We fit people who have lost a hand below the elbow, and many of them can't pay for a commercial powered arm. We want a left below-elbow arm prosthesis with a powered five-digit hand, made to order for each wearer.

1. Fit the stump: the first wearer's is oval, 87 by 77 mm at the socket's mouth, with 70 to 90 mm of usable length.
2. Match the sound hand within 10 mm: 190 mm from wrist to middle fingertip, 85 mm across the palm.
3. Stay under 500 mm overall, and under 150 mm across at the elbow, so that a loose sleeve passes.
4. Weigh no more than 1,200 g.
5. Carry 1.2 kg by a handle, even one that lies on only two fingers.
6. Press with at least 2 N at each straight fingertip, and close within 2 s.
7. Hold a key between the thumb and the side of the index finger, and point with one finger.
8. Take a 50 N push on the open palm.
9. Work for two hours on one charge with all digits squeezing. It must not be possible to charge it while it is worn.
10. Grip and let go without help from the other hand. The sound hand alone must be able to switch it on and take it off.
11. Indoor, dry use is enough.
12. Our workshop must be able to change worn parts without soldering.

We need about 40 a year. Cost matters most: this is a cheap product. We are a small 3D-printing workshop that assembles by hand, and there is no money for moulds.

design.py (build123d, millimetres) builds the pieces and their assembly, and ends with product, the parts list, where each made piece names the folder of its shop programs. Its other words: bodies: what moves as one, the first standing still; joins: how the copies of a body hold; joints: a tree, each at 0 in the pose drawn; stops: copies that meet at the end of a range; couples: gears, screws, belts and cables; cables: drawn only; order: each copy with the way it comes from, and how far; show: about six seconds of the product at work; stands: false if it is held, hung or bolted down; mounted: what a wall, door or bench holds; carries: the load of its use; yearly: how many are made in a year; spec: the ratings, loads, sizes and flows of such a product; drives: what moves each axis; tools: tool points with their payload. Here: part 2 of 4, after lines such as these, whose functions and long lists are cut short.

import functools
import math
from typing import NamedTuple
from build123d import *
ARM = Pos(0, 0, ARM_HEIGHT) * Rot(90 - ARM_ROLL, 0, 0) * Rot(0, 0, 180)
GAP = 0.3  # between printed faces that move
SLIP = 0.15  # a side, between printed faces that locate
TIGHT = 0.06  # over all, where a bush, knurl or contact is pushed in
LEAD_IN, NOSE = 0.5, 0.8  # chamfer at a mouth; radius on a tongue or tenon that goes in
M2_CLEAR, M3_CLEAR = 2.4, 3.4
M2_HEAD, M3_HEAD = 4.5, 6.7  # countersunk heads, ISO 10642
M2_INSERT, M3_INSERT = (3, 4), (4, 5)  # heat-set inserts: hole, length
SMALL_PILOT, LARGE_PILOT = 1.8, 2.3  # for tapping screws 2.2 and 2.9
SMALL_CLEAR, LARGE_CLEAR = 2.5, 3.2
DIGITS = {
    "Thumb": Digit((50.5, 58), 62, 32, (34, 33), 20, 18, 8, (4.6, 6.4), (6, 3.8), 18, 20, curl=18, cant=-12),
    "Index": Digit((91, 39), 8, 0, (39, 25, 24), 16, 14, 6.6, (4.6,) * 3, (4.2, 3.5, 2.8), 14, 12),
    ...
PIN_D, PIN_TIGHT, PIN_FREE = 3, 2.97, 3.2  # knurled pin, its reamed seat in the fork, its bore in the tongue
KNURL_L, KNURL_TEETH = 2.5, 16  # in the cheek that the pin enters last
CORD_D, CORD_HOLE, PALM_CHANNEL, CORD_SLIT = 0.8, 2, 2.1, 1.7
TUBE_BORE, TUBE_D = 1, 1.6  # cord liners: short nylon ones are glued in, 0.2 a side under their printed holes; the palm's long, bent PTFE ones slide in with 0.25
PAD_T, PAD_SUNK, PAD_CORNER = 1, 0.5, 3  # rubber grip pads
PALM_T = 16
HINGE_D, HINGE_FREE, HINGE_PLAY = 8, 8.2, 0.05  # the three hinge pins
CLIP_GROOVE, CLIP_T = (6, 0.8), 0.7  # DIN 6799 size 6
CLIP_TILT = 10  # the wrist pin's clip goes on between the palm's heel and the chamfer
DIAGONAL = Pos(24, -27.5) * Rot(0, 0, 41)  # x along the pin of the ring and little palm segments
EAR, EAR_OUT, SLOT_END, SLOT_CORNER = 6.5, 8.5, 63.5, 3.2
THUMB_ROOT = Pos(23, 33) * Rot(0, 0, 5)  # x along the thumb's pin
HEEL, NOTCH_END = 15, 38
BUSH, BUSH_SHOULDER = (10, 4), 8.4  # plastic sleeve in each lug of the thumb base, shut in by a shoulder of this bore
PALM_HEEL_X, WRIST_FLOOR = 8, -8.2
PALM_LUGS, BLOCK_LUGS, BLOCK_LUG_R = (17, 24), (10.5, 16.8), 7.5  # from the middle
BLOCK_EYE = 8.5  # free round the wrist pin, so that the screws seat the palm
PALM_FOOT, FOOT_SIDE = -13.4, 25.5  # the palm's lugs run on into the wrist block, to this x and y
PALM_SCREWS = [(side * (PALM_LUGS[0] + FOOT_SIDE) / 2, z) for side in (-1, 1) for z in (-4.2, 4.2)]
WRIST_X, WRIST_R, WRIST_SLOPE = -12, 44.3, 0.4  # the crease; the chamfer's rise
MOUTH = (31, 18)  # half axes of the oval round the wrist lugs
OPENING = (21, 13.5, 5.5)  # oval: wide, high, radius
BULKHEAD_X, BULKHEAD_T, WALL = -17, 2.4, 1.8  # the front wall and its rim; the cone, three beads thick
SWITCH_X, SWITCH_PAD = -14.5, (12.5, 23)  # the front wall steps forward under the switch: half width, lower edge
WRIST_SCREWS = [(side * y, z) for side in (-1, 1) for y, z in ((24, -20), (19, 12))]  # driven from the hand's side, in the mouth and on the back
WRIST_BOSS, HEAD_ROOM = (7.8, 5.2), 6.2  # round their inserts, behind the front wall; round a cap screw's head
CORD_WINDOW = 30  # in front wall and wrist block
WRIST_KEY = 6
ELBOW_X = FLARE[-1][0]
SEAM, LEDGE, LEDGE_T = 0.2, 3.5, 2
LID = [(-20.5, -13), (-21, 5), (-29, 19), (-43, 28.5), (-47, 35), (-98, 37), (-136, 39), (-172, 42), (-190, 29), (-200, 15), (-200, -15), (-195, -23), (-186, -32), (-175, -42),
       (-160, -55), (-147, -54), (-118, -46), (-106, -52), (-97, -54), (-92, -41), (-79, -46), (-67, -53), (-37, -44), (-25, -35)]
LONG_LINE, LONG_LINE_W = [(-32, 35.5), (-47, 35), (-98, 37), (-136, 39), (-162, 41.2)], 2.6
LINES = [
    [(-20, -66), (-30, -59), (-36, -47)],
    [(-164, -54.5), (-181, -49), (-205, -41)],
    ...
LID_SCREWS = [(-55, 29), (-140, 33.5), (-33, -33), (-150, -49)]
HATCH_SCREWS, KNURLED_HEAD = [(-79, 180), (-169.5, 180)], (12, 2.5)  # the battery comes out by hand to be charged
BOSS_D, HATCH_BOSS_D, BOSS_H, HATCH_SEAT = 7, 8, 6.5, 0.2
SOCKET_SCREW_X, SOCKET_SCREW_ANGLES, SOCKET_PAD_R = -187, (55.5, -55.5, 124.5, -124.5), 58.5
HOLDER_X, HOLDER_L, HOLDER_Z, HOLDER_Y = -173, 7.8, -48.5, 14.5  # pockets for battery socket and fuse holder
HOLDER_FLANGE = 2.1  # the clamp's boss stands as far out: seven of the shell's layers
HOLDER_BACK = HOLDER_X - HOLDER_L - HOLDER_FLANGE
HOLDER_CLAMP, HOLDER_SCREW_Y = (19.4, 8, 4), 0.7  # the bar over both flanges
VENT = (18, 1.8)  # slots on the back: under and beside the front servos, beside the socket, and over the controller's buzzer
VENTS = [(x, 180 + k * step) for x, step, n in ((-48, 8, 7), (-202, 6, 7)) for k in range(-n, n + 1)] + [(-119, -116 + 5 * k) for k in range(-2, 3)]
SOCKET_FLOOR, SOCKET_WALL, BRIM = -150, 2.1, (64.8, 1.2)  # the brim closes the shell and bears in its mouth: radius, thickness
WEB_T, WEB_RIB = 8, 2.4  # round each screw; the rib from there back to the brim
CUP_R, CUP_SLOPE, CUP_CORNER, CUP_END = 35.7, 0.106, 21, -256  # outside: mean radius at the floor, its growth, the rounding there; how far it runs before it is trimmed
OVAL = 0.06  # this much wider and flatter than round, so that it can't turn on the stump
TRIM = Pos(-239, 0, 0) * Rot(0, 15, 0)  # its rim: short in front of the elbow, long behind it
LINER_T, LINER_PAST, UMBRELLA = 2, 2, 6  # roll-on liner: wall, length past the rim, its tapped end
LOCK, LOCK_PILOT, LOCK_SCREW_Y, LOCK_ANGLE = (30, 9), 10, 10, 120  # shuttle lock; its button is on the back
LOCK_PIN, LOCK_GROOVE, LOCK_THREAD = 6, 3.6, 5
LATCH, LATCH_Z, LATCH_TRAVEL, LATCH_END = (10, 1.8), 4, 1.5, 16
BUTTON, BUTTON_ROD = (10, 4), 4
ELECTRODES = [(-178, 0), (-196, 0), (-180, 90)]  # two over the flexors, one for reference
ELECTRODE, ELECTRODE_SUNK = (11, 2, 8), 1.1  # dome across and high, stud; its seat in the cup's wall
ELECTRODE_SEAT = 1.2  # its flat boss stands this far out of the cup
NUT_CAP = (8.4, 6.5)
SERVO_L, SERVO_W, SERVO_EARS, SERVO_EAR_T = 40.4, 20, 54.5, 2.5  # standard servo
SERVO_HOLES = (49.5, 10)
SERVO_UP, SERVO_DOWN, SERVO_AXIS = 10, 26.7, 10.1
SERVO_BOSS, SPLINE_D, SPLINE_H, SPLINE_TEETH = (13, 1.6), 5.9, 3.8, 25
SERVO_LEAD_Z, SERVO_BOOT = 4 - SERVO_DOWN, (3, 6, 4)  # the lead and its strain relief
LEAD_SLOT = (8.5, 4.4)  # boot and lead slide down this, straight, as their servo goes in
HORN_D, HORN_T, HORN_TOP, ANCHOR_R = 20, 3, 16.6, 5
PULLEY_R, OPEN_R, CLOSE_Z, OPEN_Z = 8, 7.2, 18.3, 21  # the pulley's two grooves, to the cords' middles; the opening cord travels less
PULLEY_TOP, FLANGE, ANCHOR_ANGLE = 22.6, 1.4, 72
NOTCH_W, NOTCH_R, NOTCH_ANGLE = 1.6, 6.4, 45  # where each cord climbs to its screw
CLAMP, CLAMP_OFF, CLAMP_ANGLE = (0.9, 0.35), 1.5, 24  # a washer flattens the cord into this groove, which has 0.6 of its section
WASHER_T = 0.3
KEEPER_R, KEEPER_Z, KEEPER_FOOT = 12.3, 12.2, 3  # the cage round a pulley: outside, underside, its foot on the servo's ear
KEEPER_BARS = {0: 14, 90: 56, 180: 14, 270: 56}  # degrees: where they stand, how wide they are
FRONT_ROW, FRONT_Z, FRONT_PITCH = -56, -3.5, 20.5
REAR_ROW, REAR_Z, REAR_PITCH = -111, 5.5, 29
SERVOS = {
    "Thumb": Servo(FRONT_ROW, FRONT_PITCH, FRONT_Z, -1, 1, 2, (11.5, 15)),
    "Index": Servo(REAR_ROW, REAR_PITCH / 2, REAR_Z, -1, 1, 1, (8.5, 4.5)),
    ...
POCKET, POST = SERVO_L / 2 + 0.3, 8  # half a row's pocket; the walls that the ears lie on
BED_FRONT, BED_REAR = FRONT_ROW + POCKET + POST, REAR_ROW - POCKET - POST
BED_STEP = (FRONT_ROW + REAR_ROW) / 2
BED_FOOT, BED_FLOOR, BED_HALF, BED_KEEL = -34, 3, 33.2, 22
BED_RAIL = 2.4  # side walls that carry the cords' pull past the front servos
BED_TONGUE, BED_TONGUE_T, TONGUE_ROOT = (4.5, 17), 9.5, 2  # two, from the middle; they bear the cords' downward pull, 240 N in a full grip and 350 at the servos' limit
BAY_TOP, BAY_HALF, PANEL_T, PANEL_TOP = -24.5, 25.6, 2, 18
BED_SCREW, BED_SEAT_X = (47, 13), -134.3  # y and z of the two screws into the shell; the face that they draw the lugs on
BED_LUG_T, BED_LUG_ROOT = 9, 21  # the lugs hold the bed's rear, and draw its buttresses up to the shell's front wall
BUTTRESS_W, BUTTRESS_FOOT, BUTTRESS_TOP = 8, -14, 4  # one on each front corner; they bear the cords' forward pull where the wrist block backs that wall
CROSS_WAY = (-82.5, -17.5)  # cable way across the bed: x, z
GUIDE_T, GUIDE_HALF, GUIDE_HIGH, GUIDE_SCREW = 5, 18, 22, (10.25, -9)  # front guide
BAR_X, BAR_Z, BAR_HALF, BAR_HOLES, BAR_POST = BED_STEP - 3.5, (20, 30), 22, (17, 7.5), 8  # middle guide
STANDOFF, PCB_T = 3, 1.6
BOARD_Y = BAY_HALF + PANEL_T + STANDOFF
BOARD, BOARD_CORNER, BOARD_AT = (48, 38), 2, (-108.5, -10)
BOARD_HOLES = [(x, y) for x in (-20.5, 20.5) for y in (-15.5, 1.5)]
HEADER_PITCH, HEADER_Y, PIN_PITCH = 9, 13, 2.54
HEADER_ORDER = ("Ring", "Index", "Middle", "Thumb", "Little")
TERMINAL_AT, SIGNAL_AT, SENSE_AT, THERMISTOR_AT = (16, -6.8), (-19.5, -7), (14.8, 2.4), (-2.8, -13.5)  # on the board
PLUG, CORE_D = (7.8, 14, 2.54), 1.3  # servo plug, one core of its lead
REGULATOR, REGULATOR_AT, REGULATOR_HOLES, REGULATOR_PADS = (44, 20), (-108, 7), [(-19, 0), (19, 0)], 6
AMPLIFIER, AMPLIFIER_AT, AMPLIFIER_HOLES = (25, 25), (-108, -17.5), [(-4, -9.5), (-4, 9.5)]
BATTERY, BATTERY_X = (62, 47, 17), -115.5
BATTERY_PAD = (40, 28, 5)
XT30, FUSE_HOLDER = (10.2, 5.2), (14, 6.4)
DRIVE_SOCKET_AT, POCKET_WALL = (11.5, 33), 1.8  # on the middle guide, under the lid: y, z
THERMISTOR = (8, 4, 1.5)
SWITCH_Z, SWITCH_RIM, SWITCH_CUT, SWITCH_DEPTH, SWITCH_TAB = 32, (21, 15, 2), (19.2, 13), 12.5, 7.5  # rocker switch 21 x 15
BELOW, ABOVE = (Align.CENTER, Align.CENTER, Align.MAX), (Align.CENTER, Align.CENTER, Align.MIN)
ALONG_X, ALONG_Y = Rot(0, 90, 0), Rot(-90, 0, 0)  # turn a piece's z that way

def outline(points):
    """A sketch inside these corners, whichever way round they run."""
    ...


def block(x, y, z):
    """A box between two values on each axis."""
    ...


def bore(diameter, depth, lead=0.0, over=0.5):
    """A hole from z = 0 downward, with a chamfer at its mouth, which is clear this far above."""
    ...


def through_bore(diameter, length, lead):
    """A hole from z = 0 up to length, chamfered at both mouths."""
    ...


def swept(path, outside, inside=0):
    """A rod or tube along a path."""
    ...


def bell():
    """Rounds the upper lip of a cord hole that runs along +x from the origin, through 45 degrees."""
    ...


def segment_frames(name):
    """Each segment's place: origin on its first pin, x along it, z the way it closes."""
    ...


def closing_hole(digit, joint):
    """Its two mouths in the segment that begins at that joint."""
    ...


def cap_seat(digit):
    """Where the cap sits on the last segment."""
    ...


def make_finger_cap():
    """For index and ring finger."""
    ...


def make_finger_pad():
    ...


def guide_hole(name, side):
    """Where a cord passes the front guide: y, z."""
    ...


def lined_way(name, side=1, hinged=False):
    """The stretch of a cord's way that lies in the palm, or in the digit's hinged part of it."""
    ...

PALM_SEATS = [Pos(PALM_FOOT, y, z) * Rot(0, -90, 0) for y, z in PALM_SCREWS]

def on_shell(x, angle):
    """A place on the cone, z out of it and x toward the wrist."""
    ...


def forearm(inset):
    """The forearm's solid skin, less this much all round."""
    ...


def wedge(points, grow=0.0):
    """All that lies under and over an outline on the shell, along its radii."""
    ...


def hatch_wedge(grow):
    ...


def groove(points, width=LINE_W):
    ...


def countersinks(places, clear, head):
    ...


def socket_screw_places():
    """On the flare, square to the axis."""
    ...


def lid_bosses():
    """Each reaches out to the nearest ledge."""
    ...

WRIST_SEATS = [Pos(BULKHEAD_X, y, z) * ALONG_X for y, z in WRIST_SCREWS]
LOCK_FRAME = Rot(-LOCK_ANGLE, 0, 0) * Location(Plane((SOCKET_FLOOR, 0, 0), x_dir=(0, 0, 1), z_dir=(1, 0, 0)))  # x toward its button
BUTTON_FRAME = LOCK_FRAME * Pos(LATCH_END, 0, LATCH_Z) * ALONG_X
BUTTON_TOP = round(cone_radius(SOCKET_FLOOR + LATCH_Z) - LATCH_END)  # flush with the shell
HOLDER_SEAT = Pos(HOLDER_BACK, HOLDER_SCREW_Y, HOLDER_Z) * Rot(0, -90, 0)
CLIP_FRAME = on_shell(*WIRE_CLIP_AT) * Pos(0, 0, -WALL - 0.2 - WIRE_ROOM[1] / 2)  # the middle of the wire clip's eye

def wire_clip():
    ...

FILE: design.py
def make_shell():
    """The cone, with its front wall, the ledges for lid and hatch, and the seats for bed and socket."""
    (y, z), seat = BED_SCREW, BED_SEAT_X
    with BuildPart() as room:
        add(forearm(WALL))
        add(block((BULKHEAD_X - BULKHEAD_T, 0), (-70, 70), (-70, 70)), mode=Mode.SUBTRACT)
        for opening in (wedge(LID, 2.5), hatch_wedge(2.5)):
            add(opening - forearm(WALL + LEDGE_T), mode=Mode.SUBTRACT)
    with BuildPart() as fittings:
        add(lid_bosses())
        add(CLIP_FRAME * wire_clip())
        for side in (-1, 1):
            extrude(Pos(0, 0, z) * outline([(seat, side * (y - 4.5)), (seat + 8, side * (y - 4.5)), (seat + 22, side * (y + 9)), (seat, side * (y + 9))]), amount=4.5, both=True)
            half = (XT30 if side > 0 else FUSE_HOLDER)[0] / 2 + 1.8
            add(block((HOLDER_X, HOLDER_X - HOLDER_L), (side * HOLDER_Y - half, side * HOLDER_Y + half), (HOLDER_Z + 5, -62)))
        add(block((HOLDER_X, HOLDER_BACK), (HOLDER_SCREW_Y - 4, HOLDER_SCREW_Y + 4), (HOLDER_Z + 4, -62)))
        for angle in SOCKET_SCREW_ANGLES:
            with Locations(Rot(-angle, 0, 0)):
                add(block((SOCKET_SCREW_X - 5.5, SOCKET_SCREW_X + 25), (-5.5, 5.5), (SOCKET_PAD_R, 66)))
        add(forearm(WALL - 1), mode=Mode.INTERSECT)
    with BuildPart() as shell:
        add(forearm(0))
        fillet(shell.edges().filter_by(GeomType.CIRCLE).group_by(Axis.X)[0], 1.2)
        add(room.part, mode=Mode.SUBTRACT)
        for opening in (wedge(LID, -LEDGE), hatch_wedge(-LEDGE)):
            add(opening - forearm(WALL + LEDGE_T + 1), mode=Mode.SUBTRACT)
        add(fittings.part)
        for opening in (wedge(LID, SEAM), hatch_wedge(SEAM)):
            add(opening - forearm(WALL), mode=Mode.SUBTRACT)
        for line in LINES:
            add(groove(line), mode=Mode.SUBTRACT)
        add(groove(LONG_LINE, LONG_LINE_W), mode=Mode.SUBTRACT)
        for places, (hole, length) in ((LID_SCREWS, M2_INSERT), (HATCH_SCREWS, M3_INSERT)):
            add([on_shell(*place) * Pos(0, 0, -WALL) * bore(hole, BOSS_H - 1.2, 0.2) for place in places], mode=Mode.SUBTRACT)
        add(countersinks(socket_screw_places(), M3_CLEAR, M3_HEAD), mode=Mode.SUBTRACT)
        for place in VENTS:
            with BuildSketch(Plane(on_shell(*place))):
                SlotOverall(*VENT)
            extrude(amount=2 * WALL, both=True, mode=Mode.SUBTRACT)
        with Locations(BUTTON_FRAME * Pos(0, 0, BUTTON_TOP)):
            Cylinder(BUTTON[0] / 2 + 2 * GAP, 4 * WALL, mode=Mode.SUBTRACT)
        # Front wall: seat and key for the wrist block, cord window, switch cut-out, slots for the bed's tongues, room for the palm screws' heads.
        with Locations(Pos(WRIST_X, 0, 0) * ALONG_X):
            add(bore(2 * (WRIST_R - BULKHEAD_T), WRIST_X - BULKHEAD_X, LEAD_IN), mode=Mode.SUBTRACT)
        add(block((BULKHEAD_X, WRIST_X - 1), (-WRIST_KEY / 2, WRIST_KEY / 2), (1.5 - WRIST_R, 5.5 - WRIST_R)))
        add(block((BULKHEAD_X, SWITCH_X), (-SWITCH_PAD[0], SWITCH_PAD[0]), (SWITCH_PAD[1], WRIST_R)) & forearm(WALL - 1))
        with Locations(Pos(SWITCH_X, 0, SWITCH_Z) * ALONG_X):
            Box(SWITCH_CUT[1], SWITCH_CUT[0] + 0.2, 3 * BULKHEAD_T, align=BELOW, mode=Mode.SUBTRACT)
            with Locations((0, 0, -BULKHEAD_T)):  # room for its snap wedges
                Box(SWITCH_CUT[1], SWITCH_CUT[0] + 2.4, 2 * BULKHEAD_T, align=BELOW, mode=Mode.SUBTRACT)
        with BuildSketch(Plane.YZ.offset(BULKHEAD_X)):
            with Locations((0, 8)):
                RectangleRounded(CORD_WINDOW, 28, 3)
            with Locations(*[(side * sum(BED_TONGUE) / 2, GUIDE_LEDGE - BED_TONGUE_T / 2) for side in (-1, 1)]):
                Rectangle(BED_TONGUE[1] - BED_TONGUE[0] + 2 * SLIP, BED_TONGUE_T + 2 * SLIP)
            with Locations(*PALM_SCREWS):
                Circle(HEAD_ROOM / 2)
        extrude(amount=-BULKHEAD_T, mode=Mode.SUBTRACT)
        with Locations(*WRIST_SEATS):
            Cylinder(WRIST_BOSS[0] / 2, WRIST_BOSS[1], align=BELOW)
            add(bore(M3_INSERT[0], WRIST_BOSS[1], 0.2), mode=Mode.SUBTRACT)
        for side, size in ((1, XT30), (-1, FUSE_HOLDER)):
            with Locations(Pos(seat, side * y, z) * Rot(0, -90, 0)):
                add(bore(M3_INSERT[0], M3_INSERT[1] + 2, 0.2), mode=Mode.SUBTRACT)
            with Locations((HOLDER_X - HOLDER_L / 2, side * HOLDER_Y, HOLDER_Z)):
                Box(HOLDER_L, size[0] + 2 * SLIP, size[1] + 2 * SLIP, mode=Mode.SUBTRACT)
        with Locations(HOLDER_SEAT):
            add(bore(LARGE_PILOT, HOLDER_X - HOLDER_BACK, 0.3), mode=Mode.SUBTRACT)
    return shell.part


def make_holder_clamp():
    """Keeps battery socket and fuse holder in their pockets as plug and fuse are pushed in."""
    long, wide, thick = HOLDER_CLAMP
    with BuildPart() as clamp:
        with BuildSketch():
            RectangleRounded(wide, long, 1.5)
            Circle(LARGE_CLEAR / 2, mode=Mode.SUBTRACT)
        extrude(amount=thick)
    return clamp.part


def make_lid():
    with BuildPart() as lid:
        add(wedge(LID, -SEAM))
        add(forearm(0), mode=Mode.INTERSECT)
        add(forearm(WALL), mode=Mode.SUBTRACT)
        add(groove(LONG_LINE, LONG_LINE_W), mode=Mode.SUBTRACT)
        add(countersinks([on_shell(*place) for place in LID_SCREWS], M2_CLEAR, M2_HEAD), mode=Mode.SUBTRACT)
    return lid.part


BATTERY_FOOT = BAY_TOP - BATTERY[2]
PAD_FOOT = BATTERY_FOOT - 3.4  # the foam is squeezed by a third


def make_battery_hatch():
    """Two ribs carry the battery's foam pad, a third keeps it in its bay."""
    end = BATTERY_X - BATTERY[0] / 2 - 0.5
    with BuildPart() as ribs:
        for y in (-10, 10):
            add(block((BATTERY_X - BATTERY_PAD[0] / 2, BATTERY_X + BATTERY_PAD[0] / 2), (y - 2, y + 2), (PAD_FOOT, -60)))
        add(block((end, end - 2.4), (-8, 8), (BATTERY_FOOT + 5, -60)))
        add(forearm(WALL - 1), mode=Mode.INTERSECT)
    with BuildPart() as hatch:
        add(hatch_wedge(-SEAM))
        add(forearm(0), mode=Mode.INTERSECT)
        add(forearm(WALL), mode=Mode.SUBTRACT)
        with Locations(*[on_shell(*place) * Pos(0, 0, -HATCH_SEAT) for place in HATCH_SCREWS]):
            Cylinder(KNURLED_HEAD[0] / 2, WALL, align=ABOVE, mode=Mode.SUBTRACT)
            Cylinder(M3_CLEAR / 2, 2 * WALL, align=BELOW, mode=Mode.SUBTRACT)
        add(ribs.part)
    return hatch.part


def make_battery_pad():
    with BuildPart() as part:
        with BuildSketch():
            RectangleRounded(*BATTERY_PAD[:2], PAD_CORNER)
        extrude(amount=BATTERY_PAD[2])
    return part.part


def make_wrist_block():
    """The chamfered end of the forearm, with the lugs and pockets for the palm and the opening over the switch."""
    spigot, nose = WRIST_R - BULKHEAD_T - SLIP, MOUTH[1] - 2
    front = WRIST_X + WRIST_SLOPE * (WRIST_R - nose)
    with BuildPart() as wrist:
        revolve(outline([(BULKHEAD_X, 0), (BULKHEAD_X, spigot - LEAD_IN), (BULKHEAD_X + LEAD_IN, spigot), (WRIST_X + SEAM, spigot), (WRIST_X + SEAM, WRIST_R), (WRIST_X + 1, WRIST_R - 0.2), (front, nose), (front, 0)]), Axis.X)
        with BuildSketch(Plane.YZ.offset(WRIST_FLOOR)):
            Ellipse(*MOUTH)
        extrude(amount=12, mode=Mode.SUBTRACT)
        for x, size, z in ((WRIST_FLOOR, (2 * BLOCK_LUGS[0] - 0.4, CORD_WINDOW), 1), (BULKHEAD_X, (CORD_WINDOW, CORD_WINDOW), 6)):  # cord window
            with BuildSketch(Plane.YZ.offset(x)):
                with Locations((0, z)):
                    RectangleRounded(*size, 2)
        loft(mode=Mode.SUBTRACT)
        for side in (-1, 1):
            with BuildSketch(Plane.XZ.offset(-side * BLOCK_LUGS[0])):
                Circle(BLOCK_LUG_R)
                with Locations((WRIST_FLOOR / 2 - 0.5, 0)):
                    Rectangle(1 - WRIST_FLOOR, 2 * BLOCK_LUG_R)
            extrude(amount=-side * (BLOCK_LUGS[1] - BLOCK_LUGS[0]))
            with Locations(Pos(0, side * BLOCK_LUGS[0], 0) * Rot(-90 * side, 0, 0)):
                add(through_bore(BLOCK_EYE, BLOCK_LUGS[1] - BLOCK_LUGS[0], LEAD_IN), mode=Mode.SUBTRACT)
            add(block((PALM_FOOT, WRIST_FLOOR), (side * (PALM_LUGS[0] - SLIP), side * (FOOT_SIDE + SLIP)), (-PALM_T / 2 - SLIP, PALM_T / 2 + SLIP)), mode=Mode.SUBTRACT)
        with Locations(*PALM_SEATS):
            Cylinder(M3_CLEAR / 2, PALM_FOOT - BULKHEAD_X, align=ABOVE, mode=Mode.SUBTRACT)
        add(block((BULKHEAD_X, SWITCH_X + SWITCH_RIM[2] + GAP), (-SWITCH_PAD[0] - GAP, SWITCH_PAD[0] + GAP), (SWITCH_PAD[1] - GAP, WRIST_R)), mode=Mode.SUBTRACT)
        for x, more, less in ((WRIST_X - 1, 0, 0), (WRIST_X + 3, 0, 0), (front, 3, 1.5)):  # it opens into a scoop for the fingertip
            with BuildSketch(Plane.YZ.offset(x)):
                with Locations((0, SWITCH_Z - less)):
                    RectangleRounded(OPENING[0] + more, OPENING[1] + more, OPENING[2] + more / 2)
        loft(ruled=True, mode=Mode.SUBTRACT)
        with BuildSketch(Plane.YZ.offset(BULKHEAD_X)):  # cored out from behind
            with Locations((0, -22.5)):
                RectangleRounded(40, 19, 5)
            with Locations((-34, 0), (34, 0)):
                RectangleRounded(10, 24, 4)
        extrude(amount=WRIST_X - BULKHEAD_X, mode=Mode.SUBTRACT)
        add(block((BULKHEAD_X, WRIST_X - 0.5), (-WRIST_KEY / 2 - SLIP, WRIST_KEY / 2 + SLIP), (-WRIST_R, 6 - WRIST_R)), mode=Mode.SUBTRACT)
        with Locations(*[Pos(WRIST_FLOOR, y, z) * ALONG_X for y, z in WRIST_SCREWS]):
            Cylinder(HEAD_ROOM / 2, -WRIST_FLOOR, align=ABOVE, mode=Mode.SUBTRACT)
            add(bore(M3_CLEAR, WRIST_FLOOR - BULKHEAD_X), mode=Mode.SUBTRACT)
    return wrist.part


# ================================================================ socket
def cup_radius(x):
    return CUP_R + CUP_SLOPE * (SOCKET_FLOOR - x)


def cup(inset, past=0.0):
    """All that lies within the cup's wall, this far inside its outer face, and this far past its rim."""
    floor = SOCKET_FLOOR - inset
    with BuildSketch() as side:
        add(outline([(floor, 0), (floor, cup_radius(floor) - inset), (CUP_END, cup_radius(CUP_END) - inset), (CUP_END, 0)]))
        fillet(side.vertices().group_by(Axis.X)[-1].sort_by(Axis.Y)[-1], CUP_CORNER - inset)
    oval = Matrix([[1, 0, 0, 0], [0, 1 + OVAL, 0, 0], [0, 0, 1 - OVAL, 0]])
    with BuildPart() as part:
        add(Solid.revolve(side.face(), 360, Axis.X).rotate(Axis.X, 200).transform_geometry(oval))
        split(bisect_by=Plane(TRIM * Location(Plane.YZ)).offset(-past))
    return part.part


def on_cup(x, angle):
    """A place on the cup's long side, on one of the oval's axes: z out of it and x toward the wrist."""
    return Rot(-angle, 0, 0) * Pos(x, 0, cup_radius(x) * (1 - OVAL * math.cos(math.radians(2 * angle)))) * Rot(0, math.degrees(math.atan(CUP_SLOPE)), 0)


LOCK_SEATS = [LOCK_FRAME * Pos(0, side * LOCK_SCREW_Y, 0.15 - SOCKET_WALL) * Rot(180, 0, 0) for side in (-1, 1)]


def make_socket():
    """Takes the stump in its liner, whose pin locks in the floor; four webs reach out to the shell, and their ribs lead its bending into the brim. Each is fitted to a scan of its wearer; this one is a plain oval"""
    with BuildPart() as socket:
        add(cup(0))
        with BuildSketch(Plane.YZ.offset(ELBOW_X)):
            Circle(BRIM[0])
        extrude(amount=BRIM[1])
        for angle in SOCKET_SCREW_ANGLES:
            web = outline([(SOCKET_SCREW_X + 18, 33), (SOCKET_SCREW_X + 4.5, SOCKET_PAD_R), (SOCKET_SCREW_X - 4.5, SOCKET_PAD_R), (SOCKET_SCREW_X - 4.5, 33)])
            rib = outline([(SOCKET_SCREW_X, 33), (SOCKET_SCREW_X, SOCKET_PAD_R - 1), (ELBOW_X + BRIM[1] / 2, SOCKET_PAD_R - 1), (ELBOW_X + BRIM[1] / 2, 33)])
            for shape, thick in ((web, WEB_T), (rib, WEB_RIB)):
                extrude(Rot(-angle, 0, 0) * (Plane.XZ * shape), amount=thick / 2, both=True)
        with Locations(*[on_cup(*place) * Pos(0, 0, ELECTRODE_SEAT) for place in ELECTRODES]):
            Cone(8, 5.5, 3, align=BELOW)
        add(cup(SOCKET_WALL, past=1), mode=Mode.SUBTRACT)
        with Locations(*[on_cup(*place) * Pos(0, 0, ELECTRODE_SUNK - SOCKET_WALL) for place in ELECTRODES]):
            Cylinder(ELECTRODE[0] / 2 + 0.3, 3, align=BELOW, mode=Mode.SUBTRACT)
            Cylinder(M3_CLEAR / 2, 12, mode=Mode.SUBTRACT)
        with Locations(*[Rot(-angle, 0, 0) * Pos(SOCKET_SCREW_X, 0, SOCKET_PAD_R) for angle in SOCKET_SCREW_ANGLES]):
            add(bore(M3_INSERT[0], M3_INSERT[1] + 2, 0.2), mode=Mode.SUBTRACT)
        with Locations(LOCK_FRAME):
            add(bore(LOCK_PILOT + 2 * SLIP, 2 * SOCKET_WALL, 0.3), mode=Mode.SUBTRACT)
        with Locations(*LOCK_SEATS):
            add(bore(M3_CLEAR, SOCKET_WALL, (M3_HEAD - M3_CLEAR) / 2), mode=Mode.SUBTRACT)
    return socket.part


# ================================================================ drive
def servo_frame(name):
    """Origin under the ears on the output's axis, x toward the lead."""
    servo = SERVOS[name]
    return Pos(servo.row + servo.facing * (SERVO_L / 2 - SERVO_AXIS), servo.y, servo.z) * Rot(0, 0, 90 - 90 * servo.facing)


def pulley_frame(name):
    """y between the two notches where the cords climb to their screws."""
    return Pos(servo_frame(name).position) * Rot(0, 0, SERVOS[name].hand * ANCHOR_ANGLE - 90)


def ear_holes(name):
    """The last two are in the ear nearer the shaft."""
    servo = SERVOS[name]
    return [(servo.row + servo.facing * x * SERVO_HOLES[0] / 2, servo.y + y * SERVO_HOLES[1] / 2, servo.z) for x in (-1, 1) for y in (-1, 1)]


def side_frame(side, place):
    """A board's place on that side of the bed: z outward, y toward the lid."""
    return Location(Plane((place[0], side * BOARD_Y, place[1]), x_dir=(-side, 0, 0), z_dir=(0, side, 0)))


BOARD_FRAME, REGULATOR_FRAME, AMPLIFIER_FRAME = side_frame(-1, BOARD_AT), side_frame(1, REGULATOR_AT), side_frame(1, AMPLIFIER_AT)
BOARD_SEATS = [frame * Pos(*hole) for frame, holes in ((BOARD_FRAME, BOARD_HOLES), (REGULATOR_FRAME, REGULATOR_HOLES), (AMPLIFIER_FRAME, AMPLIFIER_HOLES)) for hole in holes]
GUIDE_SEATS = [Pos(BED_FRONT, side * GUIDE_SCREW[0], GUIDE_SCREW[1]) * ALONG_X for side in (-1, 1)]
POST_TOP, GUIDE_LEDGE = BAR_Z[0] + 2, GUIDE_SCREW[1] - 5


def make_servo_bed():
    """Three walls for the servos' ears, a bay for the battery, whose closed roof keeps their heat from it, and a panel on each side for the boards."""
    side_y, floor = BAY_HALF + PANEL_T, BED_FOOT + BED_FLOOR
    wall = outline([(side * y, z) for side in (1, -1) for y, z in [(BED_KEEL, BED_FOOT), (BED_HALF, BED_FOOT + BED_HALF - BED_KEEL), (BED_HALF, FRONT_Z)][::side]])
    (y, z), nose, under = BED_SCREW, BULKHEAD_X - 0.1, GUIDE_LEDGE - BED_TONGUE_T
    front_wall = BULKHEAD_X - BULKHEAD_T
    buttress = outline([(BED_FRONT, BUTTRESS_FOOT), (front_wall, FRONT_Z), (front_wall, BUTTRESS_TOP), (BED_FRONT, BUTTRESS_TOP)])
    with BuildPart() as bed:
        for y_start in (BED_TONGUE[1], -BED_TONGUE[0]):  # the front guide stands on the tongues, and the middle servo's lead is laid in between them
            with BuildSketch(Plane.XZ.offset(-y_start)):
                add(outline([(BED_FRONT - 1, GUIDE_LEDGE), (nose, GUIDE_LEDGE), (nose, under), (BED_FRONT + TONGUE_ROOT, under), (BED_FRONT + TONGUE_ROOT, under - TONGUE_ROOT), (BED_FRONT - 1, under - TONGUE_ROOT)]))
                with Locations((BED_FRONT + TONGUE_ROOT, under - TONGUE_ROOT)):
                    Circle(TONGUE_ROOT, mode=Mode.SUBTRACT)
            extrude(amount=BED_TONGUE[1] - BED_TONGUE[0])
        chamfer(bed.faces().group_by(Axis.X)[-1].edges(), LEAD_IN)
        add(block((BED_STEP, BED_FRONT), (-BED_KEEL, BED_KEEL), (BED_FOOT, floor)))
        extrude(Plane.YZ.offset(BED_FRONT) * wall, amount=-POST)
        extrude(Plane.YZ.offset(FRONT_ROW - POCKET) * wall, amount=BED_STEP - 0.5 - FRONT_ROW + POCKET)
        add(block((BED_STEP, BED_REAR), (-side_y, side_y), (BAY_TOP, REAR_Z)))
        add(block((REAR_ROW - POCKET, REAR_ROW + POCKET), (-BAY_HALF, BAY_HALF), (BAY_TOP + 2.5, REAR_Z)), mode=Mode.SUBTRACT)
        add(block((BED_STEP, BED_STEP - 7), (-BAR_POST / 2, BAR_POST / 2), (REAR_Z, POST_TOP)))
        for side in (-1, 1):
            add(block((BED_STEP, BED_FRONT), (side * (BED_HALF - BED_RAIL), side * BED_HALF), (BED_FOOT + BED_HALF - BED_KEEL, FRONT_Z)))
            extrude(Plane.XZ.offset(side * (BED_HALF - BUTTRESS_W / 2)) * buttress, amount=BUTTRESS_W / 2, both=True)
            add(block((BED_STEP, BED_REAR), (side * BAY_HALF, side * side_y), (BED_FOOT, PANEL_TOP)))
            add(block((BED_STEP, BED_REAR), (side * (BATTERY[1] / 2 + 0.5), side * BAY_HALF), (BED_FOOT, BAY_TOP)))  # keeps the screws' tips from the battery
            lug = [(BED_LUG_ROOT, z - 30), (y + 4, z - 1), (y + 4, z + 1.5), (y + 1, PANEL_TOP), (BAY_HALF, PANEL_TOP), (BAY_HALF, REAR_Z), (BED_LUG_ROOT, REAR_Z)]
            extrude(Plane.YZ.offset(BED_SEAT_X) * outline([(side * out, up) for out, up in lug]), amount=-BED_LUG_T)
            with Locations(Pos(BED_SEAT_X, side * y, z) * ALONG_X):
                Cylinder(M3_CLEAR / 2, BED_LUG_T, align=BELOW, mode=Mode.SUBTRACT)
            add(block((FRONT_ROW - POCKET, BED_STEP + 1), (side * 16, side * 40), (FRONT_Z + SERVO_LEAD_Z - 3, FRONT_Z + SERVO_LEAD_Z + 2.2)), mode=Mode.SUBTRACT)  # outer leads
        with Locations(*[servo_frame(name) * Pos(0, 0, KEEPER_Z - GAP) for name, servo in SERVOS.items() if servo.row == REAR_ROW]):
            Cylinder(KEEPER_R + GAP, PANEL_TOP, align=ABOVE, mode=Mode.SUBTRACT)
        with BuildSketch(Plane.XZ):  # vents in the panels
            with Locations((REAR_ROW, 0)):
                RegularPolygon(11, 4)
        extrude(amount=side_y, both=True, mode=Mode.SUBTRACT)
        with BuildSketch(Plane.XY.offset(BED_FOOT)):  # and under the front servos
            with Locations((FRONT_ROW, 0)):
                RectangleRounded(26, 16, 7)
        extrude(amount=-BED_FOOT, mode=Mode.SUBTRACT)
        with Locations(*BOARD_SEATS):
            Cylinder(2.6, STANDOFF + 0.5, align=BELOW)
            add(bore(SMALL_PILOT, STANDOFF + PANEL_T + 0.5), mode=Mode.SUBTRACT)
        with BuildSketch(Plane.XZ):
            with Locations(CROSS_WAY):
                RectangleRounded(6, 9, 1.5)
        extrude(amount=BED_HALF + 1, both=True, mode=Mode.SUBTRACT)
        for name, servo in SERVOS.items():
            inner = servo.row == FRONT_ROW and servo.facing < 0  # its slot ends at the middle of the wall
            for long, wide in ((SERVO_BOOT[0] + GAP, SERVO_BOOT[1] + 0.4), (LEAD_SLOT[0] - 1.5 * inner, LEAD_SLOT[1])):
                add(servo_frame(name) * block((SERVO_AXIS, SERVO_AXIS + long), (-wide / 2, wide / 2), (SERVO_LEAD_Z - SERVO_BOOT[2] / 2 - GAP, 0)), mode=Mode.SUBTRACT)
        add(block((CROSS_WAY[0] - 1, REAR_ROW + POCKET), (-BED_KEEL, BED_KEEL), (BAY_TOP + 2.5, FRONT_Z - 2)), mode=Mode.SUBTRACT)  # the middle wall is cored
        with Locations(*[hole for name in SERVOS for hole in ear_holes(name)]):
            add(bore(LARGE_PILOT, 8, 0.3), mode=Mode.SUBTRACT)
        with Locations(*GUIDE_SEATS):
            add(bore(LARGE_PILOT, POST, 0.3), mode=Mode.SUBTRACT)
        with Locations((BAR_X, 0, POST_TOP)):
            add(bore(LARGE_PILOT, 9.5, 0.3), mode=Mode.SUBTRACT)
    return bed.part


def bar_hole(name, side):
    """Where a rear servo's cord passes the middle guide: y, z."""
    servo = SERVOS[name]
    return servo.hand * BAR_HOLES[side < 0], servo.z + (CLOSE_Z if side > 0 else OPEN_Z)


def make_front_guide():
    """Keeps the ten cords apart on their way to the wrist."""
    with BuildPart() as guide:
        with BuildSketch(Plane.YZ.offset(BED_FRONT)) as plate:
            add(outline([(-GUIDE_HALF, GUIDE_LEDGE), (GUIDE_HALF, GUIDE_LEDGE), (GUIDE_HALF, GUIDE_HIGH + 3), (-GUIDE_HALF, GUIDE_HIGH + 3)]))
            fillet(plate.vertices().group_by(Axis.Y)[-1], 4)
            with Locations((GUIDE_SCREW[0], GUIDE_SCREW[1]), (-GUIDE_SCREW[0], GUIDE_SCREW[1])):
                Circle(LARGE_CLEAR / 2, mode=Mode.SUBTRACT)
        extrude(amount=GUIDE_T)
        with Locations(*[Pos(BED_FRONT, *guide_hole(name, side)) * ALONG_X for name in SERVOS for side in (1, -1)]):
            add(through_bore(CORD_HOLE, GUIDE_T, 0.3), mode=Mode.SUBTRACT)
        with Locations(*[Pos(BED_FRONT + GUIDE_T, *guide_hole(name, side)) * Rot(0, 180, 0) for name in SERVOS for side in (1, -1)]):
            add(bell(), mode=Mode.SUBTRACT)
    return guide.part


def make_middle_guide():
    """Lifts the rear servos' cords over the front pulleys; it straddles the bed's post, and holds the socket by which the whole drive is fed."""
    low, high = BAR_Z
    with BuildPart() as bar:
        with BuildSketch(Plane.YZ.offset(BAR_X)):
            with Locations((0, (low + high) / 2)):
                RectangleRounded(2 * BAR_HALF, high - low, 2)
            with Locations((0, low)):
                Rectangle(BAR_POST + 2 * SLIP, 2 * (POST_TOP - low), mode=Mode.SUBTRACT)
            with Locations(DRIVE_SOCKET_AT):
                RectangleRounded(*(side + 2 * (SLIP + POCKET_WALL) for side in XT30), 1)
                Rectangle(*(side + 2 * SLIP for side in XT30), mode=Mode.SUBTRACT)
        extrude(amount=3.5, both=True)
        with Locations((BAR_X, 0, high)):
            Hole(LARGE_CLEAR / 2)
        with Locations(*[Pos(BAR_X - 3.5, *bar_hole(name, side)) * ALONG_X for name in ("Index", "Ring") for side in (1, -1)]):
            add(through_bore(CORD_HOLE, 7, LEAD_IN), mode=Mode.SUBTRACT)
    return bar.part


def clamp_frame(side):
    """Beside the anchor screw on that side of the pulley, y along its cord's groove."""
    return Pos(side * ANCHOR_R, 0, PULLEY_TOP) * Rot(0, 0, side * CLAMP_ANGLE) * Pos(side * CLAMP_OFF, 0, 0)


def notch_frame(side):
    """On that side of the pulley, y out through its notch."""
    return Rot(0, 0, -side * NOTCH_ANGLE)

def make_pulley():
    """Lies on the round horn, centred by the horn screw's head; a groove for each cord. A cord is set by drawing it under its slackened washer."""
    rim = PULLEY_R + FLANGE

    def vee(z, radius):
        return [(rim, z - 1.3), (radius - CORD_D / 2, z - 0.3), (radius - CORD_D / 2, z + CORD_D / 2), (rim, z + CORD_D / 2 + 0.3)]
    with BuildPart() as pulley:
        side = [(2.95, HORN_TOP + 0.3), (3.25, HORN_TOP), (rim, HORN_TOP), *vee(CLOSE_Z, PULLEY_R), *vee(OPEN_Z, OPEN_R), (rim, PULLEY_TOP), (2.95, PULLEY_TOP)]
        revolve(Plane.XZ * outline(side), Axis.Z)
        with Locations(notch_frame(1), notch_frame(-1)):
            add(block((-NOTCH_W / 2, NOTCH_W / 2), (NOTCH_R, 2 * rim), (CLOSE_Z - CORD_D / 2, PULLEY_TOP)), mode=Mode.SUBTRACT)
        with Locations((ANCHOR_R, 0, PULLEY_TOP), (-ANCHOR_R, 0, PULLEY_TOP)):
            Hole(1.1)
        with Locations(clamp_frame(1), clamp_frame(-1)):
            Box(CLAMP[0], PULLEY_R + FLANGE, CLAMP[1], align=BELOW, mode=Mode.SUBTRACT)
    return pulley.part


def make_cord_keeper():
    """A cage round the pulley, on the servo's nearer ear: a slack cord can't leave its groove. The cords pass between its bars."""
    screw_x, ear_end = (SERVO_HOLES[0] - SERVO_L) / 2 + SERVO_AXIS, (SERVO_EARS - SERVO_L) / 2 + SERVO_AXIS
    inner, foot = SERVO_AXIS + GAP, SERVO_EAR_T + KEEPER_FOOT
    with BuildPart() as keeper:
        add(block((inner, ear_end), (1 - SERVO_W / 2, SERVO_W / 2 - 1), (SERVO_EAR_T, foot)))
        with BuildSketch(Plane.XY.offset(foot)):
            with Locations(*[(screw_x, side * SERVO_HOLES[1] / 2) for side in (-1, 1)]):
                SlotCenterPoint((2, 0), (0, 0), LARGE_CLEAR)
        extrude(amount=-KEEPER_FOOT, mode=Mode.SUBTRACT)
        extrude(Plane.XZ * outline([(inner, foot), (ear_end, foot), (KEEPER_R + 0.5, HORN_TOP), (inner, HORN_TOP)]), amount=2, both=True)
        with BuildSketch(Plane.XY.offset(KEEPER_Z)):
            Circle(KEEPER_R)
            Circle(HORN_D / 2 + GAP, mode=Mode.SUBTRACT)
        extrude(amount=HORN_TOP + GAP - KEEPER_Z)
        for middle_angle, wide in KEEPER_BARS.items():
            bar = outline([(PULLEY_R + FLANGE + GAP, HORN_TOP + GAP), (KEEPER_R, HORN_TOP + GAP), (KEEPER_R, PULLEY_TOP), (PULLEY_R + FLANGE + GAP, PULLEY_TOP)])
            revolve(Rot(0, 0, middle_angle - wide / 2) * (Plane.XZ * bar), Axis.Z, wide)
    return keeper.part


def header_place(name):
    """A servo header's middle pin, on the board."""
    return (HEADER_ORDER.index(name) - 2) * HEADER_PITCH, HEADER_Y


def header_frame(name):
    return BOARD_FRAME * Pos(*header_place(name), PCB_T)


def make_controller_board():
    with BuildPart() as board:
        with BuildSketch():
            RectangleRounded(*BOARD, BOARD_CORNER)
            with Locations(*BOARD_HOLES):
                Circle(SMALL_CLEAR / 2, mode=Mode.SUBTRACT)
            with Locations(*[header_place(name) for name in SERVOS]), GridLocations(PIN_PITCH, 1, 3, 1):
                Circle(0.5, mode=Mode.SUBTRACT)
            with Locations(SENSE_AT):
                Circle(0.8, mode=Mode.SUBTRACT)
        extrude(amount=PCB_T)
    return board.part


# ================================================================ bought parts
def make_servo_case():
    mid = SERVO_AXIS - SERVO_L / 2
    with BuildPart() as case:
        with Locations((mid, 0, (SERVO_UP - SERVO_DOWN) / 2)):
            Box(SERVO_L, SERVO_W, SERVO_UP + SERVO_DOWN)
        fillet(case.edges().filter_by(Axis.Z), 1)
        with BuildSketch():
            with Locations((mid, 0)):
                RectangleRounded(SERVO_EARS, SERVO_W, 1.6)
                with GridLocations(*SERVO_HOLES, 2, 2):
                    Circle(LARGE_CLEAR / 2, mode=Mode.SUBTRACT)  # its eyelets
        extrude(amount=SERVO_EAR_T)
        with Locations((0, 0, SERVO_UP)):
            Cylinder(SERVO_BOSS[0] / 2, SERVO_BOSS[1], align=ABOVE)
        with Locations((SERVO_AXIS + SERVO_BOOT[0] / 2, 0, SERVO_LEAD_Z)):
            Box(*SERVO_BOOT)
        with Locations((-8, 0, SERVO_UP)):
            Cylinder(5, SERVO_BOSS[1], align=ABOVE)
        with Locations((0, 0, SERVO_UP + SERVO_BOSS[1])):
            Hole(SPLINE_D / 2 + 0.05, 2)
    return case.part


def make_servo_output():
    low, top = SERVO_UP + SERVO_BOSS[1] - 2, SERVO_UP + SERVO_BOSS[1] + SPLINE_H
    with BuildPart() as output:
        with Locations((0, 0, low)):
            Cylinder(SPLINE_D / 2, top - low, align=ABOVE)
        with Locations((0, 0, top)):
            with PolarLocations(SPLINE_D / 2, SPLINE_TEETH):
                Box(0.6, 0.3, SPLINE_H - 0.4, align=BELOW, mode=Mode.SUBTRACT)
            Hole(1.5, SPLINE_H + 1)
    return output.part


def make_servo_horn():
    low, top = SERVO_UP + SERVO_BOSS[1] + 0.5, SERVO_UP + SERVO_BOSS[1] + SPLINE_H
    with BuildPart() as horn:
        with Locations((0, 0, HORN_TOP)):
            Cylinder(HORN_D / 2, HORN_T, align=BELOW)
            Cylinder(SPLINE_D / 2 + 0.85, HORN_TOP - low, align=BELOW)
            Hole(1.6)
            with Locations((ANCHOR_R, 0), (-ANCHOR_R, 0)):
                Hole(1, HORN_T)
        with Locations((0, 0, top)):
            Cylinder(SPLINE_D / 2, SPLINE_H, align=BELOW, mode=Mode.SUBTRACT)
            with PolarLocations(SPLINE_D / 2, SPLINE_TEETH):
                Box(0.5, 0.24, top - low, align=BELOW)
    return horn.part


def make_screw(diameter, length, head, drive):
    """head: "pan", "cap" or "sunk"; drive: "cross", or a hexagon socket's size. The origin is on the face that bears; a countersunk screw's is on its top."""
    r = diameter / 2
    tapping = diameter in (2.2, 2.9)
    tip = [(0.3, -length), (r, 0.8 * diameter - length)] if tapping else [(r - 0.3, -length), (r, 0.3 - length)]
    wide, high = {"pan": (0.95 * diameter if tapping else r + (1 if diameter == 2 else 1.3), 0.8 * diameter), "cap": (r + 1.25, diameter), "sunk": (1.12 * diameter, 0)}[head]
    top = {"pan": [(r, 0), (wide, 0), (wide, 0.55 * high), (0.65 * wide, high)], "cap": [(r, 0), (wide, 0), (wide, high - 0.3), (wide - 0.3, high)], "sunk": [(r, r - wide), (wide, 0)]}[head]
    with BuildPart() as screw:
        revolve(Plane.XZ * outline([(0, -length), *tip, *top, (0, high)]), Axis.Z)
        with BuildSketch(Plane.XY.offset(high)):
            if drive == "cross":
                Rectangle(diameter, 0.22 * diameter)
                Rectangle(0.22 * diameter, diameter)
            else:
                RegularPolygon(drive / 2, 6, major_radius=False)
        extrude(amount=-0.42 * diameter, mode=Mode.SUBTRACT)
    return screw.part


def make_sleeve(outside, inside, length):
    """From z = 0 downward."""
    with BuildPart() as sleeve:
        Cylinder(outside / 2, length, align=BELOW)
        Hole(inside / 2)
    return sleeve.part


def make_washer():
    """ISO 7089 M2."""
    with BuildPart() as washer:
        Cylinder(2.5, WASHER_T, align=ABOVE)
        Hole(1.1)
    return washer.part


def make_dowel(length):
    """Knurled at its upper end."""
    with BuildPart() as dowel:
        Cylinder(PIN_D / 2, length, align=ABOVE)
        chamfer(dowel.edges().filter_by(GeomType.CIRCLE), 0.3)
        with Locations((0, 0, length - 0.3)):
            Cylinder((PIN_D + TIGHT) / 2, KNURL_L - 0.3, align=BELOW)
            with PolarLocations(PIN_D / 2, KNURL_TEETH):
                Box(0.24, 0.24, KNURL_L - 0.3, rotation=(0, 0, 45), align=BELOW, mode=Mode.SUBTRACT)
    return dowel.part


def make_clip():
    """DIN 6799 size 6, open toward +x."""
    with BuildPart() as clip:
        with BuildSketch():
            Circle(6)
            Circle(CLIP_GROOVE[0] / 2, mode=Mode.SUBTRACT)
            Polygon((0, -2.6), (2.5, -2.6), (7, -3.4), (7, 3.4), (2.5, 2.6), (0, 2.6), align=None, mode=Mode.SUBTRACT)
        extrude(amount=CLIP_T)
    return clip.part


def make_nut():
    """ISO 10511 M3, with a nylon ring."""
    with BuildPart() as nut:
        with BuildSketch():
            RegularPolygon(2.75, 6, major_radius=False)
        extrude(amount=2.4)
        with Locations((0, 0, 2.4)):
            Cone(2.6, 2.2, 1.6, align=ABOVE)
        Hole(1.5)
    return nut.part


def make_electrode():
    across, high, stud = ELECTRODE
    with BuildPart() as electrode:
        Cylinder(across / 2, high, align=BELOW)
        fillet(electrode.edges().sort_by(Axis.Z)[0], 1.5)
        Cylinder(1.5, stud, align=ABOVE)
    return electrode.part


TAG_T, TAG_EYE = 0.3, 10.5


def make_solder_tag():
    with BuildPart() as tag:
        with BuildSketch():
            Circle(2.75)
            SlotCenterPoint((TAG_EYE / 2, 0), (TAG_EYE, 0), 3)
            Circle(1.6, mode=Mode.SUBTRACT)
            with Locations((TAG_EYE, 0)):
                Circle(0.7, mode=Mode.SUBTRACT)
        extrude(amount=TAG_T)
    return tag.part


def make_nut_cap():
    """Pushed over an electrode's nut; the tag lies under its rim."""
    with BuildPart() as cap:
        Cylinder(NUT_CAP[0] / 2, NUT_CAP[1], align=ABOVE)
        fillet(cap.edges().sort_by(Axis.Z)[-1], 1.5)
        with BuildSketch():
            RegularPolygon(2.75 - TIGHT / 2, 6, major_radius=False)
        extrude(amount=NUT_CAP[1] - 1, mode=Mode.SUBTRACT)
    return cap.part


def make_liner():
    """Rolls on to the stump and clings there; cut to length at the fitting. The electrodes press on its conductive patches."""
    floor = SOCKET_FLOOR - SOCKET_WALL
    with BuildPart() as stump:
        add(cup(SOCKET_WALL + LINER_T, past=LINER_PAST + 1))
        split(bisect_by=Plane.YZ.offset(floor - UMBRELLA), keep=Keep.BOTTOM)
    with BuildPart() as liner:
        add(cup(SOCKET_WALL + 0.05, past=LINER_PAST))
        add(stump.part, mode=Mode.SUBTRACT)
        with Locations(Pos(floor, 0, 0) * ALONG_X):
            Hole(LOCK_PIN / 2, LOCK_THREAD + 0.5)
    return liner.part


def make_lock_pin():
    """Screwed into the liner. The latch rides up its nose and drops behind it; z as the lock's."""
    r, neck, low, high = LOCK_PIN / 2, LOCK_GROOVE / 2, LATCH_Z - LATCH[1] / 2 - 0.2, LATCH_Z + LATCH[1] / 2 + 0.1
    end = -SOCKET_WALL - LOCK_THREAD
    with BuildPart() as pin:
        revolve(Plane.XZ * outline([(0, end), (r - 0.4, end), (r, end + 0.4), (r, low - 1.2), (neck, low), (neck, high), (r, high), (r, high + 0.8), (neck - 0.5, LOCK[1]), (0, LOCK[1])]), Axis.Z)
    return pin.part


def latch_body(play=0.0, travel=0.0):
    return [block((-8 - travel - play, LATCH_END), (-LATCH[0] / 2 - play, LATCH[0] / 2 + play), (LATCH_Z - LATCH[1] / 2 - play, LATCH_Z + LATCH[1] / 2 + play)),
            block((LATCH_END - 7 - travel - play, LATCH_END), (-3 - play, 3 + play), (LATCH_Z - 2.5 - play, LATCH_Z + 2.5 + play))]


def make_lock_body():
    """Lies on the outside of the socket's floor, so that the liner's pull presses it on."""
    with BuildPart() as body:
        Cylinder(LOCK[0] / 2, LOCK[1], align=ABOVE)
        chamfer(body.edges().sort_by(Axis.Z)[-1], 1)
        Cylinder(LOCK_PILOT / 2, SOCKET_WALL - 0.2, align=BELOW)
        with Locations((0, 0, 0.2 - SOCKET_WALL)):
            add(through_bore(LOCK_PIN + 0.2, LOCK[1] + SOCKET_WALL - 0.2, 1), mode=Mode.SUBTRACT)
        add(latch_body(0.1, LATCH_TRAVEL), mode=Mode.SUBTRACT)
        with Locations((0, LOCK_SCREW_Y), (0, -LOCK_SCREW_Y)):
            Cylinder(1.5, LOCK[1] - 1.5, align=ABOVE, mode=Mode.SUBTRACT)
    return body.part


def make_lock_latch():
    """Sprung toward its button, it bites 1.2 into the pin's groove."""
    with BuildPart() as latch:
        add(latch_body())
        with Locations((LATCH_TRAVEL, 0, LATCH_Z)):
            Hole(LOCK_PIN / 2 + 0.35)
        with Locations(Pos(LATCH_END, 0, LATCH_Z) * ALONG_X):
            Hole(1.5, LOCK_THREAD + 1)
    return latch.part


def make_lock_button():
    """Screwed into the latch through the shell."""
    with BuildPart() as button:
        with Locations((0, 0, BUTTON_TOP)):
            Cylinder(BUTTON[0] / 2, BUTTON[1], align=BELOW)
            chamfer(button.edges().sort_by(Axis.Z)[-1], 0.6)
            Cylinder(BUTTON_ROD / 2, BUTTON_TOP, align=BELOW)
            Box(0.8, BUTTON[0], 1, align=BELOW, mode=Mode.SUBTRACT)
        Cylinder(1.5, LOCK_THREAD, align=BELOW)
    return button.part


def make_hatch_screw():
    """DIN 653 M3 x 6, turned by the fingers."""
    across, high = KNURLED_HEAD
    with BuildPart() as screw:
        Cylinder(across / 2, high, align=ABOVE)
        chamfer(screw.edges().filter_by(GeomType.CIRCLE), 0.3)
        with PolarLocations(across / 2, 34):
            Box(0.6, 0.6, high, rotation=(0, 0, 45), align=ABOVE, mode=Mode.SUBTRACT)
        Cylinder(1.5, 6, align=BELOW)
        chamfer(screw.faces().sort_by(Axis.Z)[0].edges(), 0.3)
    return screw.part


def make_thermistor():
    """Glued to the middle servo's bottom, the hottest place of the drive."""
    with BuildPart() as thermistor:
        Box(*THERMISTOR, align=BELOW)
        fillet(thermistor.edges().filter_by(Axis.Z), 1)
    return thermistor.part


def make_switch_housing():
    with BuildPart() as housing:
        Box(*SWITCH_RIM, align=ABOVE)
        fillet(housing.edges().filter_by(Axis.Z), 1)
        Box(SWITCH_CUT[0] - 0.3, SWITCH_CUT[1] - 0.3, SWITCH_DEPTH, align=BELOW)
        for side in (-1, 1):  # snap wedges
            end = side * (SWITCH_CUT[0] / 2 - 0.2)
            extrude(Plane.XZ * outline([(end, -0.8), (end + side * 0.75, -2.9), (end, -8)]), amount=2.8, both=True)
        with Locations((0, 0, -4.6)):
            Box(SWITCH_CUT[0] - 2.3, SWITCH_CUT[1] - 1.7, 10, align=ABOVE, mode=Mode.SUBTRACT)
        with Locations((0, 0, 1)):
            Cylinder(0.65, SWITCH_CUT[1] - 0.8, rotation=(90, 0, 0), mode=Mode.SUBTRACT)
        with Locations((0, 0, -SWITCH_DEPTH), (7, 0, -SWITCH_DEPTH)):
            Box(0.8, 4.8, SWITCH_TAB, align=BELOW)
    return housing.part


def make_switch_rocker():
    r = SWITCH_CUT[0] / 2 - 1.3
    with BuildPart() as rocker:
        with BuildSketch(Plane(Pos(0, 0, 1) * Rot(0, -10, 0) * Location(Plane.XZ))):
            Circle(r)
            Polygon((0, 1.3), (-r, 2.8), (-r, -2), (r, -2), (r, 2.8), align=None, mode=Mode.INTERSECT)
        extrude(amount=SWITCH_CUT[1] / 2 - 1, both=True)
        with Locations((0, 0, 1)):
            Cylinder(0.6, SWITCH_CUT[1] - 0.9, rotation=(90, 0, 0))
    return rocker.part


def make_battery():
    with BuildPart() as pack:
        Box(*BATTERY)
        fillet(pack.edges(), 2.5)
    return pack.part


def plug_body(size, start, end, flange=0):
    """A moulded connector body along x."""
    with BuildPart() as body:
        add(block((start, end), (-size[0] / 2, size[0] / 2), (-size[1] / 2, size[1] / 2)))
        chamfer(body.edges().filter_by(Axis.X), 0.6)
        if flange:
            add(block((start, start - flange), (-size[0] / 2 - 1, size[0] / 2 + 1), (-size[1] / 2, size[1] / 2 + 1)))
    return body.part


def make_battery_socket():
    with BuildPart() as socket:
        add(plug_body(XT30, -HOLDER_L, 0, HOLDER_FLANGE))
        add(plug_body((XT30[0] - 2, XT30[1] - 1.6), -6, 0), mode=Mode.SUBTRACT)
    return socket.part


def make_battery_plug():
    with BuildPart() as plug:
        add(plug_body(XT30, 0, 10))
        add(plug_body((XT30[0] - 2 + TIGHT, XT30[1] - 1.6 + TIGHT), -5.5, 0))
    return plug.part


def make_fuse_holder():
    with BuildPart() as holder:
        add(plug_body(FUSE_HOLDER, -HOLDER_L, 0, HOLDER_FLANGE))
        with Locations((0, -4, 0), (0, 4, 0)):
            Box(15, 3, 0.8 - TIGHT, mode=Mode.SUBTRACT)
    return holder.part


def make_fuse():
    with BuildPart() as fuse:
        add(plug_body((10.9, 3.8), 0, 8.8))
        with Locations((-3.5, -4, 0), (-3.5, 4, 0)):
            Box(7, 2.8, 0.8)
    return fuse.part


def module_board(size, holes):
    with BuildPart() as board:
        with BuildSketch():
            RectangleRounded(*size, 1)
            with Locations(*holes):
                Circle(SMALL_CLEAR / 2, mode=Mode.SUBTRACT)
        extrude(amount=PCB_T)
    return board.part


def make_regulator():
    with BuildPart() as regulator:
        add(module_board(REGULATOR, REGULATOR_HOLES))
        with Locations((0, 0, PCB_T)):
            with Locations((-1.5, 0)):
                Box(11, 11, 6, align=ABOVE)  # choke
            with Locations((-11.5, -4.5), (-11.5, 4.5)):
                Cylinder(3.2, 7, align=ABOVE)  # capacitors
            with Locations((10, 0)):
                Box(9, 15, 2, align=ABOVE)  # heat sink
                with GridLocations(1, 3.5, 1, 5):
                    Box(9, 1, 7, align=ABOVE)
    return regulator.part


def make_amplifier():
    with BuildPart() as amplifier:
        add(module_board(AMPLIFIER, AMPLIFIER_HOLES))
        with Locations((0, 0, PCB_T)):
            with Locations((9.5, -4), (9.5, 5)):
                Box(6, 8, 4.8, align=ABOVE)  # sockets for the electrodes and the controller
            with Locations((1, 0), (-7, 0)):
                Box(4, 8.6, 1.6, align=ABOVE)  # amplifiers
    return amplifier.part


HEADER_BAR = (1.5, 4)  # its plastic bar, from the row of pads


def header_pins(start, end, side=0.64):
    with BuildPart() as pins:
        with Locations(*[(k * PIN_PITCH, (start + end) / 2, PIN_PITCH / 2) for k in (-1, 0, 1)]):
            Box(side, end - start, side)
    return pins.part


def make_servo_header():
    with BuildPart() as header:
        add(block((-1.5 * PIN_PITCH, 1.5 * PIN_PITCH), HEADER_BAR, (0, PIN_PITCH)))
        add(header_pins(-0.32, HEADER_BAR[1] + 6))
        with Locations((0, 0, PIN_PITCH / 2)), GridLocations(PIN_PITCH, 1, 3, 1):
            Box(0.64, 0.64, PIN_PITCH / 2 + 3, align=BELOW)
    return header.part


def make_servo_plug():
    with BuildPart() as plug:
        add(block((-PLUG[0] / 2, PLUG[0] / 2), (HEADER_BAR[1], HEADER_BAR[1] + PLUG[1]), (0, PLUG[2])))
        chamfer(plug.edges().filter_by(Axis.Y).group_by(Axis.Z)[-1], 0.6)  # its keyed edges
        add(header_pins(HEADER_BAR[1], HEADER_BAR[1] + 6.5, 0.64 - TIGHT), mode=Mode.SUBTRACT)
    return plug.part


# ================================================================ places
FINGERS = ("Index", "Middle", "Ring", "Little")
FRAMES = {name: [ARM * frame for frame in segment_frames(name)] for name in DIGITS}
CAP_FRAMES = {name: FRAMES[name][-1] * cap_seat(DIGITS[name]) for name in DIGITS}
PIN_FRAMES = {"Diagonal": DIAGONAL * Pos(-EAR, 0, 0) * ALONG_X, "Thumb": THUMB_ROOT * Pos(-HEEL, 0, 0) * ALONG_X, "Wrist": Rot(0, CLIP_TILT, 0) * Pos(0, -PALM_LUGS[1], 0) * ALONG_Y * Rot(0, 0, 90)}
SWITCH_FRAME = Location(Plane((SWITCH_X, 0, SWITCH_Z), x_dir=(0, 1, 0), z_dir=(1, 0, 0)))
SOCKET_FRAME, FUSE_FRAME = Pos(HOLDER_X, HOLDER_Y, HOLDER_Z), Pos(HOLDER_X, -HOLDER_Y, HOLDER_Z)
DRIVE_SOCKET_FRAME = Pos(BAR_X - 3.5 + HOLDER_L, *DRIVE_SOCKET_AT)
THERMISTOR_FRAME = Pos(FRONT_ROW - 4, 0, FRONT_Z - SERVO_DOWN)
ELECTRODE_FRAMES = [on_cup(*place) * Rot(0, 0, turn) for place, turn in zip(ELECTRODES, (-90, -90, 180))]
BED_SEATS = [Pos(BED_SEAT_X, side * BED_SCREW[0], BED_SCREW[1]) * Rot(0, -90, 0) for side in (-1, 1)]
PANEL_SEATS = [on_shell(*place) for place in LID_SCREWS]
HATCH_SEATS = [on_shell(*place) * Pos(0, 0, -WALL - 0.05) for place in HATCH_SCREWS]
SOCKET_SEATS = [Rot(-angle, 0, 0) * Pos(SOCKET_SCREW_X, 0, SOCKET_PAD_R) for angle in SOCKET_SCREW_ANGLES]


def pin_side(name):
    """The side from which a digit's pins go in, and on which their knurls lie."""
    return -1 if name == "Middle" else 1


def pin_places(*names):
    return [frame * Rot(-90 * pin_side(name), 0, 0) * Pos(0, 0, -DIGITS[name].pin / 2) for name in names for frame in FRAMES[name]]


def straight_liners():
    """By length: the piece that each lies in, and its place, with z out of the mouth that it goes in by."""
    found = {}
    for name, digit in DIGITS.items():
        for joint, title in enumerate(("proximal", "middle")[:len(digit.arms) - 1]):
            rear, front = closing_hole(digit, joint)
            length = int(front.X - rear.X)
            place = segment_frames(name)[joint] * Location(Plane((rear + front) / 2, z_dir=front - rear)) * Pos(0, 0, length / 2)
            found.setdefault(length, []).append((f"{name} {title}", place))
    found[GUIDE_T] += [("Front guide", Pos(BED_FRONT + GUIDE_T, *guide_hole(name, side)) * ALONG_X) for side in (1, -1) for name in SERVOS]
    found[6] += [("Middle guide", Pos(BAR_X + 3, *bar_hole(name, side)) * ALONG_X) for side in (1, -1) for name in ("Index", "Ring")]
    return found


LINERS = straight_liners()


def liner_copies(length):
    tube = make_sleeve(TUBE_D, TUBE_BORE, length)
    return [ARM * place * tube for _, place in LINERS[length]]


def make_palm_liner(name, side=1):
    return swept(lined_way(name, side), TUBE_D, TUBE_BORE)


def make_hinged_liner(name):
    return swept(lined_way(name, hinged=True), TUBE_D, TUBE_BORE)


if __name__ == "__main__":
    keeper, washer, nut_cap = make_cord_keeper(), make_washer(), make_nut_cap()
    finger_cap, finger_pad, clip, pulley = make_finger_cap(), make_finger_pad(), make_clip(), make_pulley()
    case, output, horn, header, plug = make_servo_case(), make_servo_output(), make_servo_horn(), make_servo_header(), make_servo_plug()
    electrode, tag, nut, bush = make_electrode(), make_solder_tag(), make_nut(), make_sleeve(BUSH[0] + TIGHT, HINGE_D + 0.05, BUSH[1])
    small_insert, large_insert = make_sleeve(M2_INSERT[0], 2, M2_INSERT[1]), make_sleeve(M3_INSERT[0], 3, M3_INSERT[1])
    dowels = {length: make_dowel(length) for length in (12, 14, 18)}
    board_screw, cover_screw, ear_screw, guide_screw, bar_screw = (make_screw(d, length, "pan", "cross") for d, length in ((2.2, 6.5), (2.2, 9.5), (2.9, 9.5), (2.9, 13), (2.9, 16)))
    anchor_screw, horn_screw = make_screw(2, 10, "pan", "cross"), make_screw(3, 5, "pan", "cross")
    palm_screw, long_screw, hatch_screw = make_screw(3, 8, "cap", 2.5), make_screw(3, 14, "cap", 2.5), make_hatch_screw()
    lid_screw, socket_screw = make_screw(2, 6, "sunk", 1.3), make_screw(3, 8, "sunk", 2)
    power_socket, power_plug = make_battery_socket(), make_battery_plug()
    assembly = Compound(children=[
        ARM * make_shell(),  # Shell-1
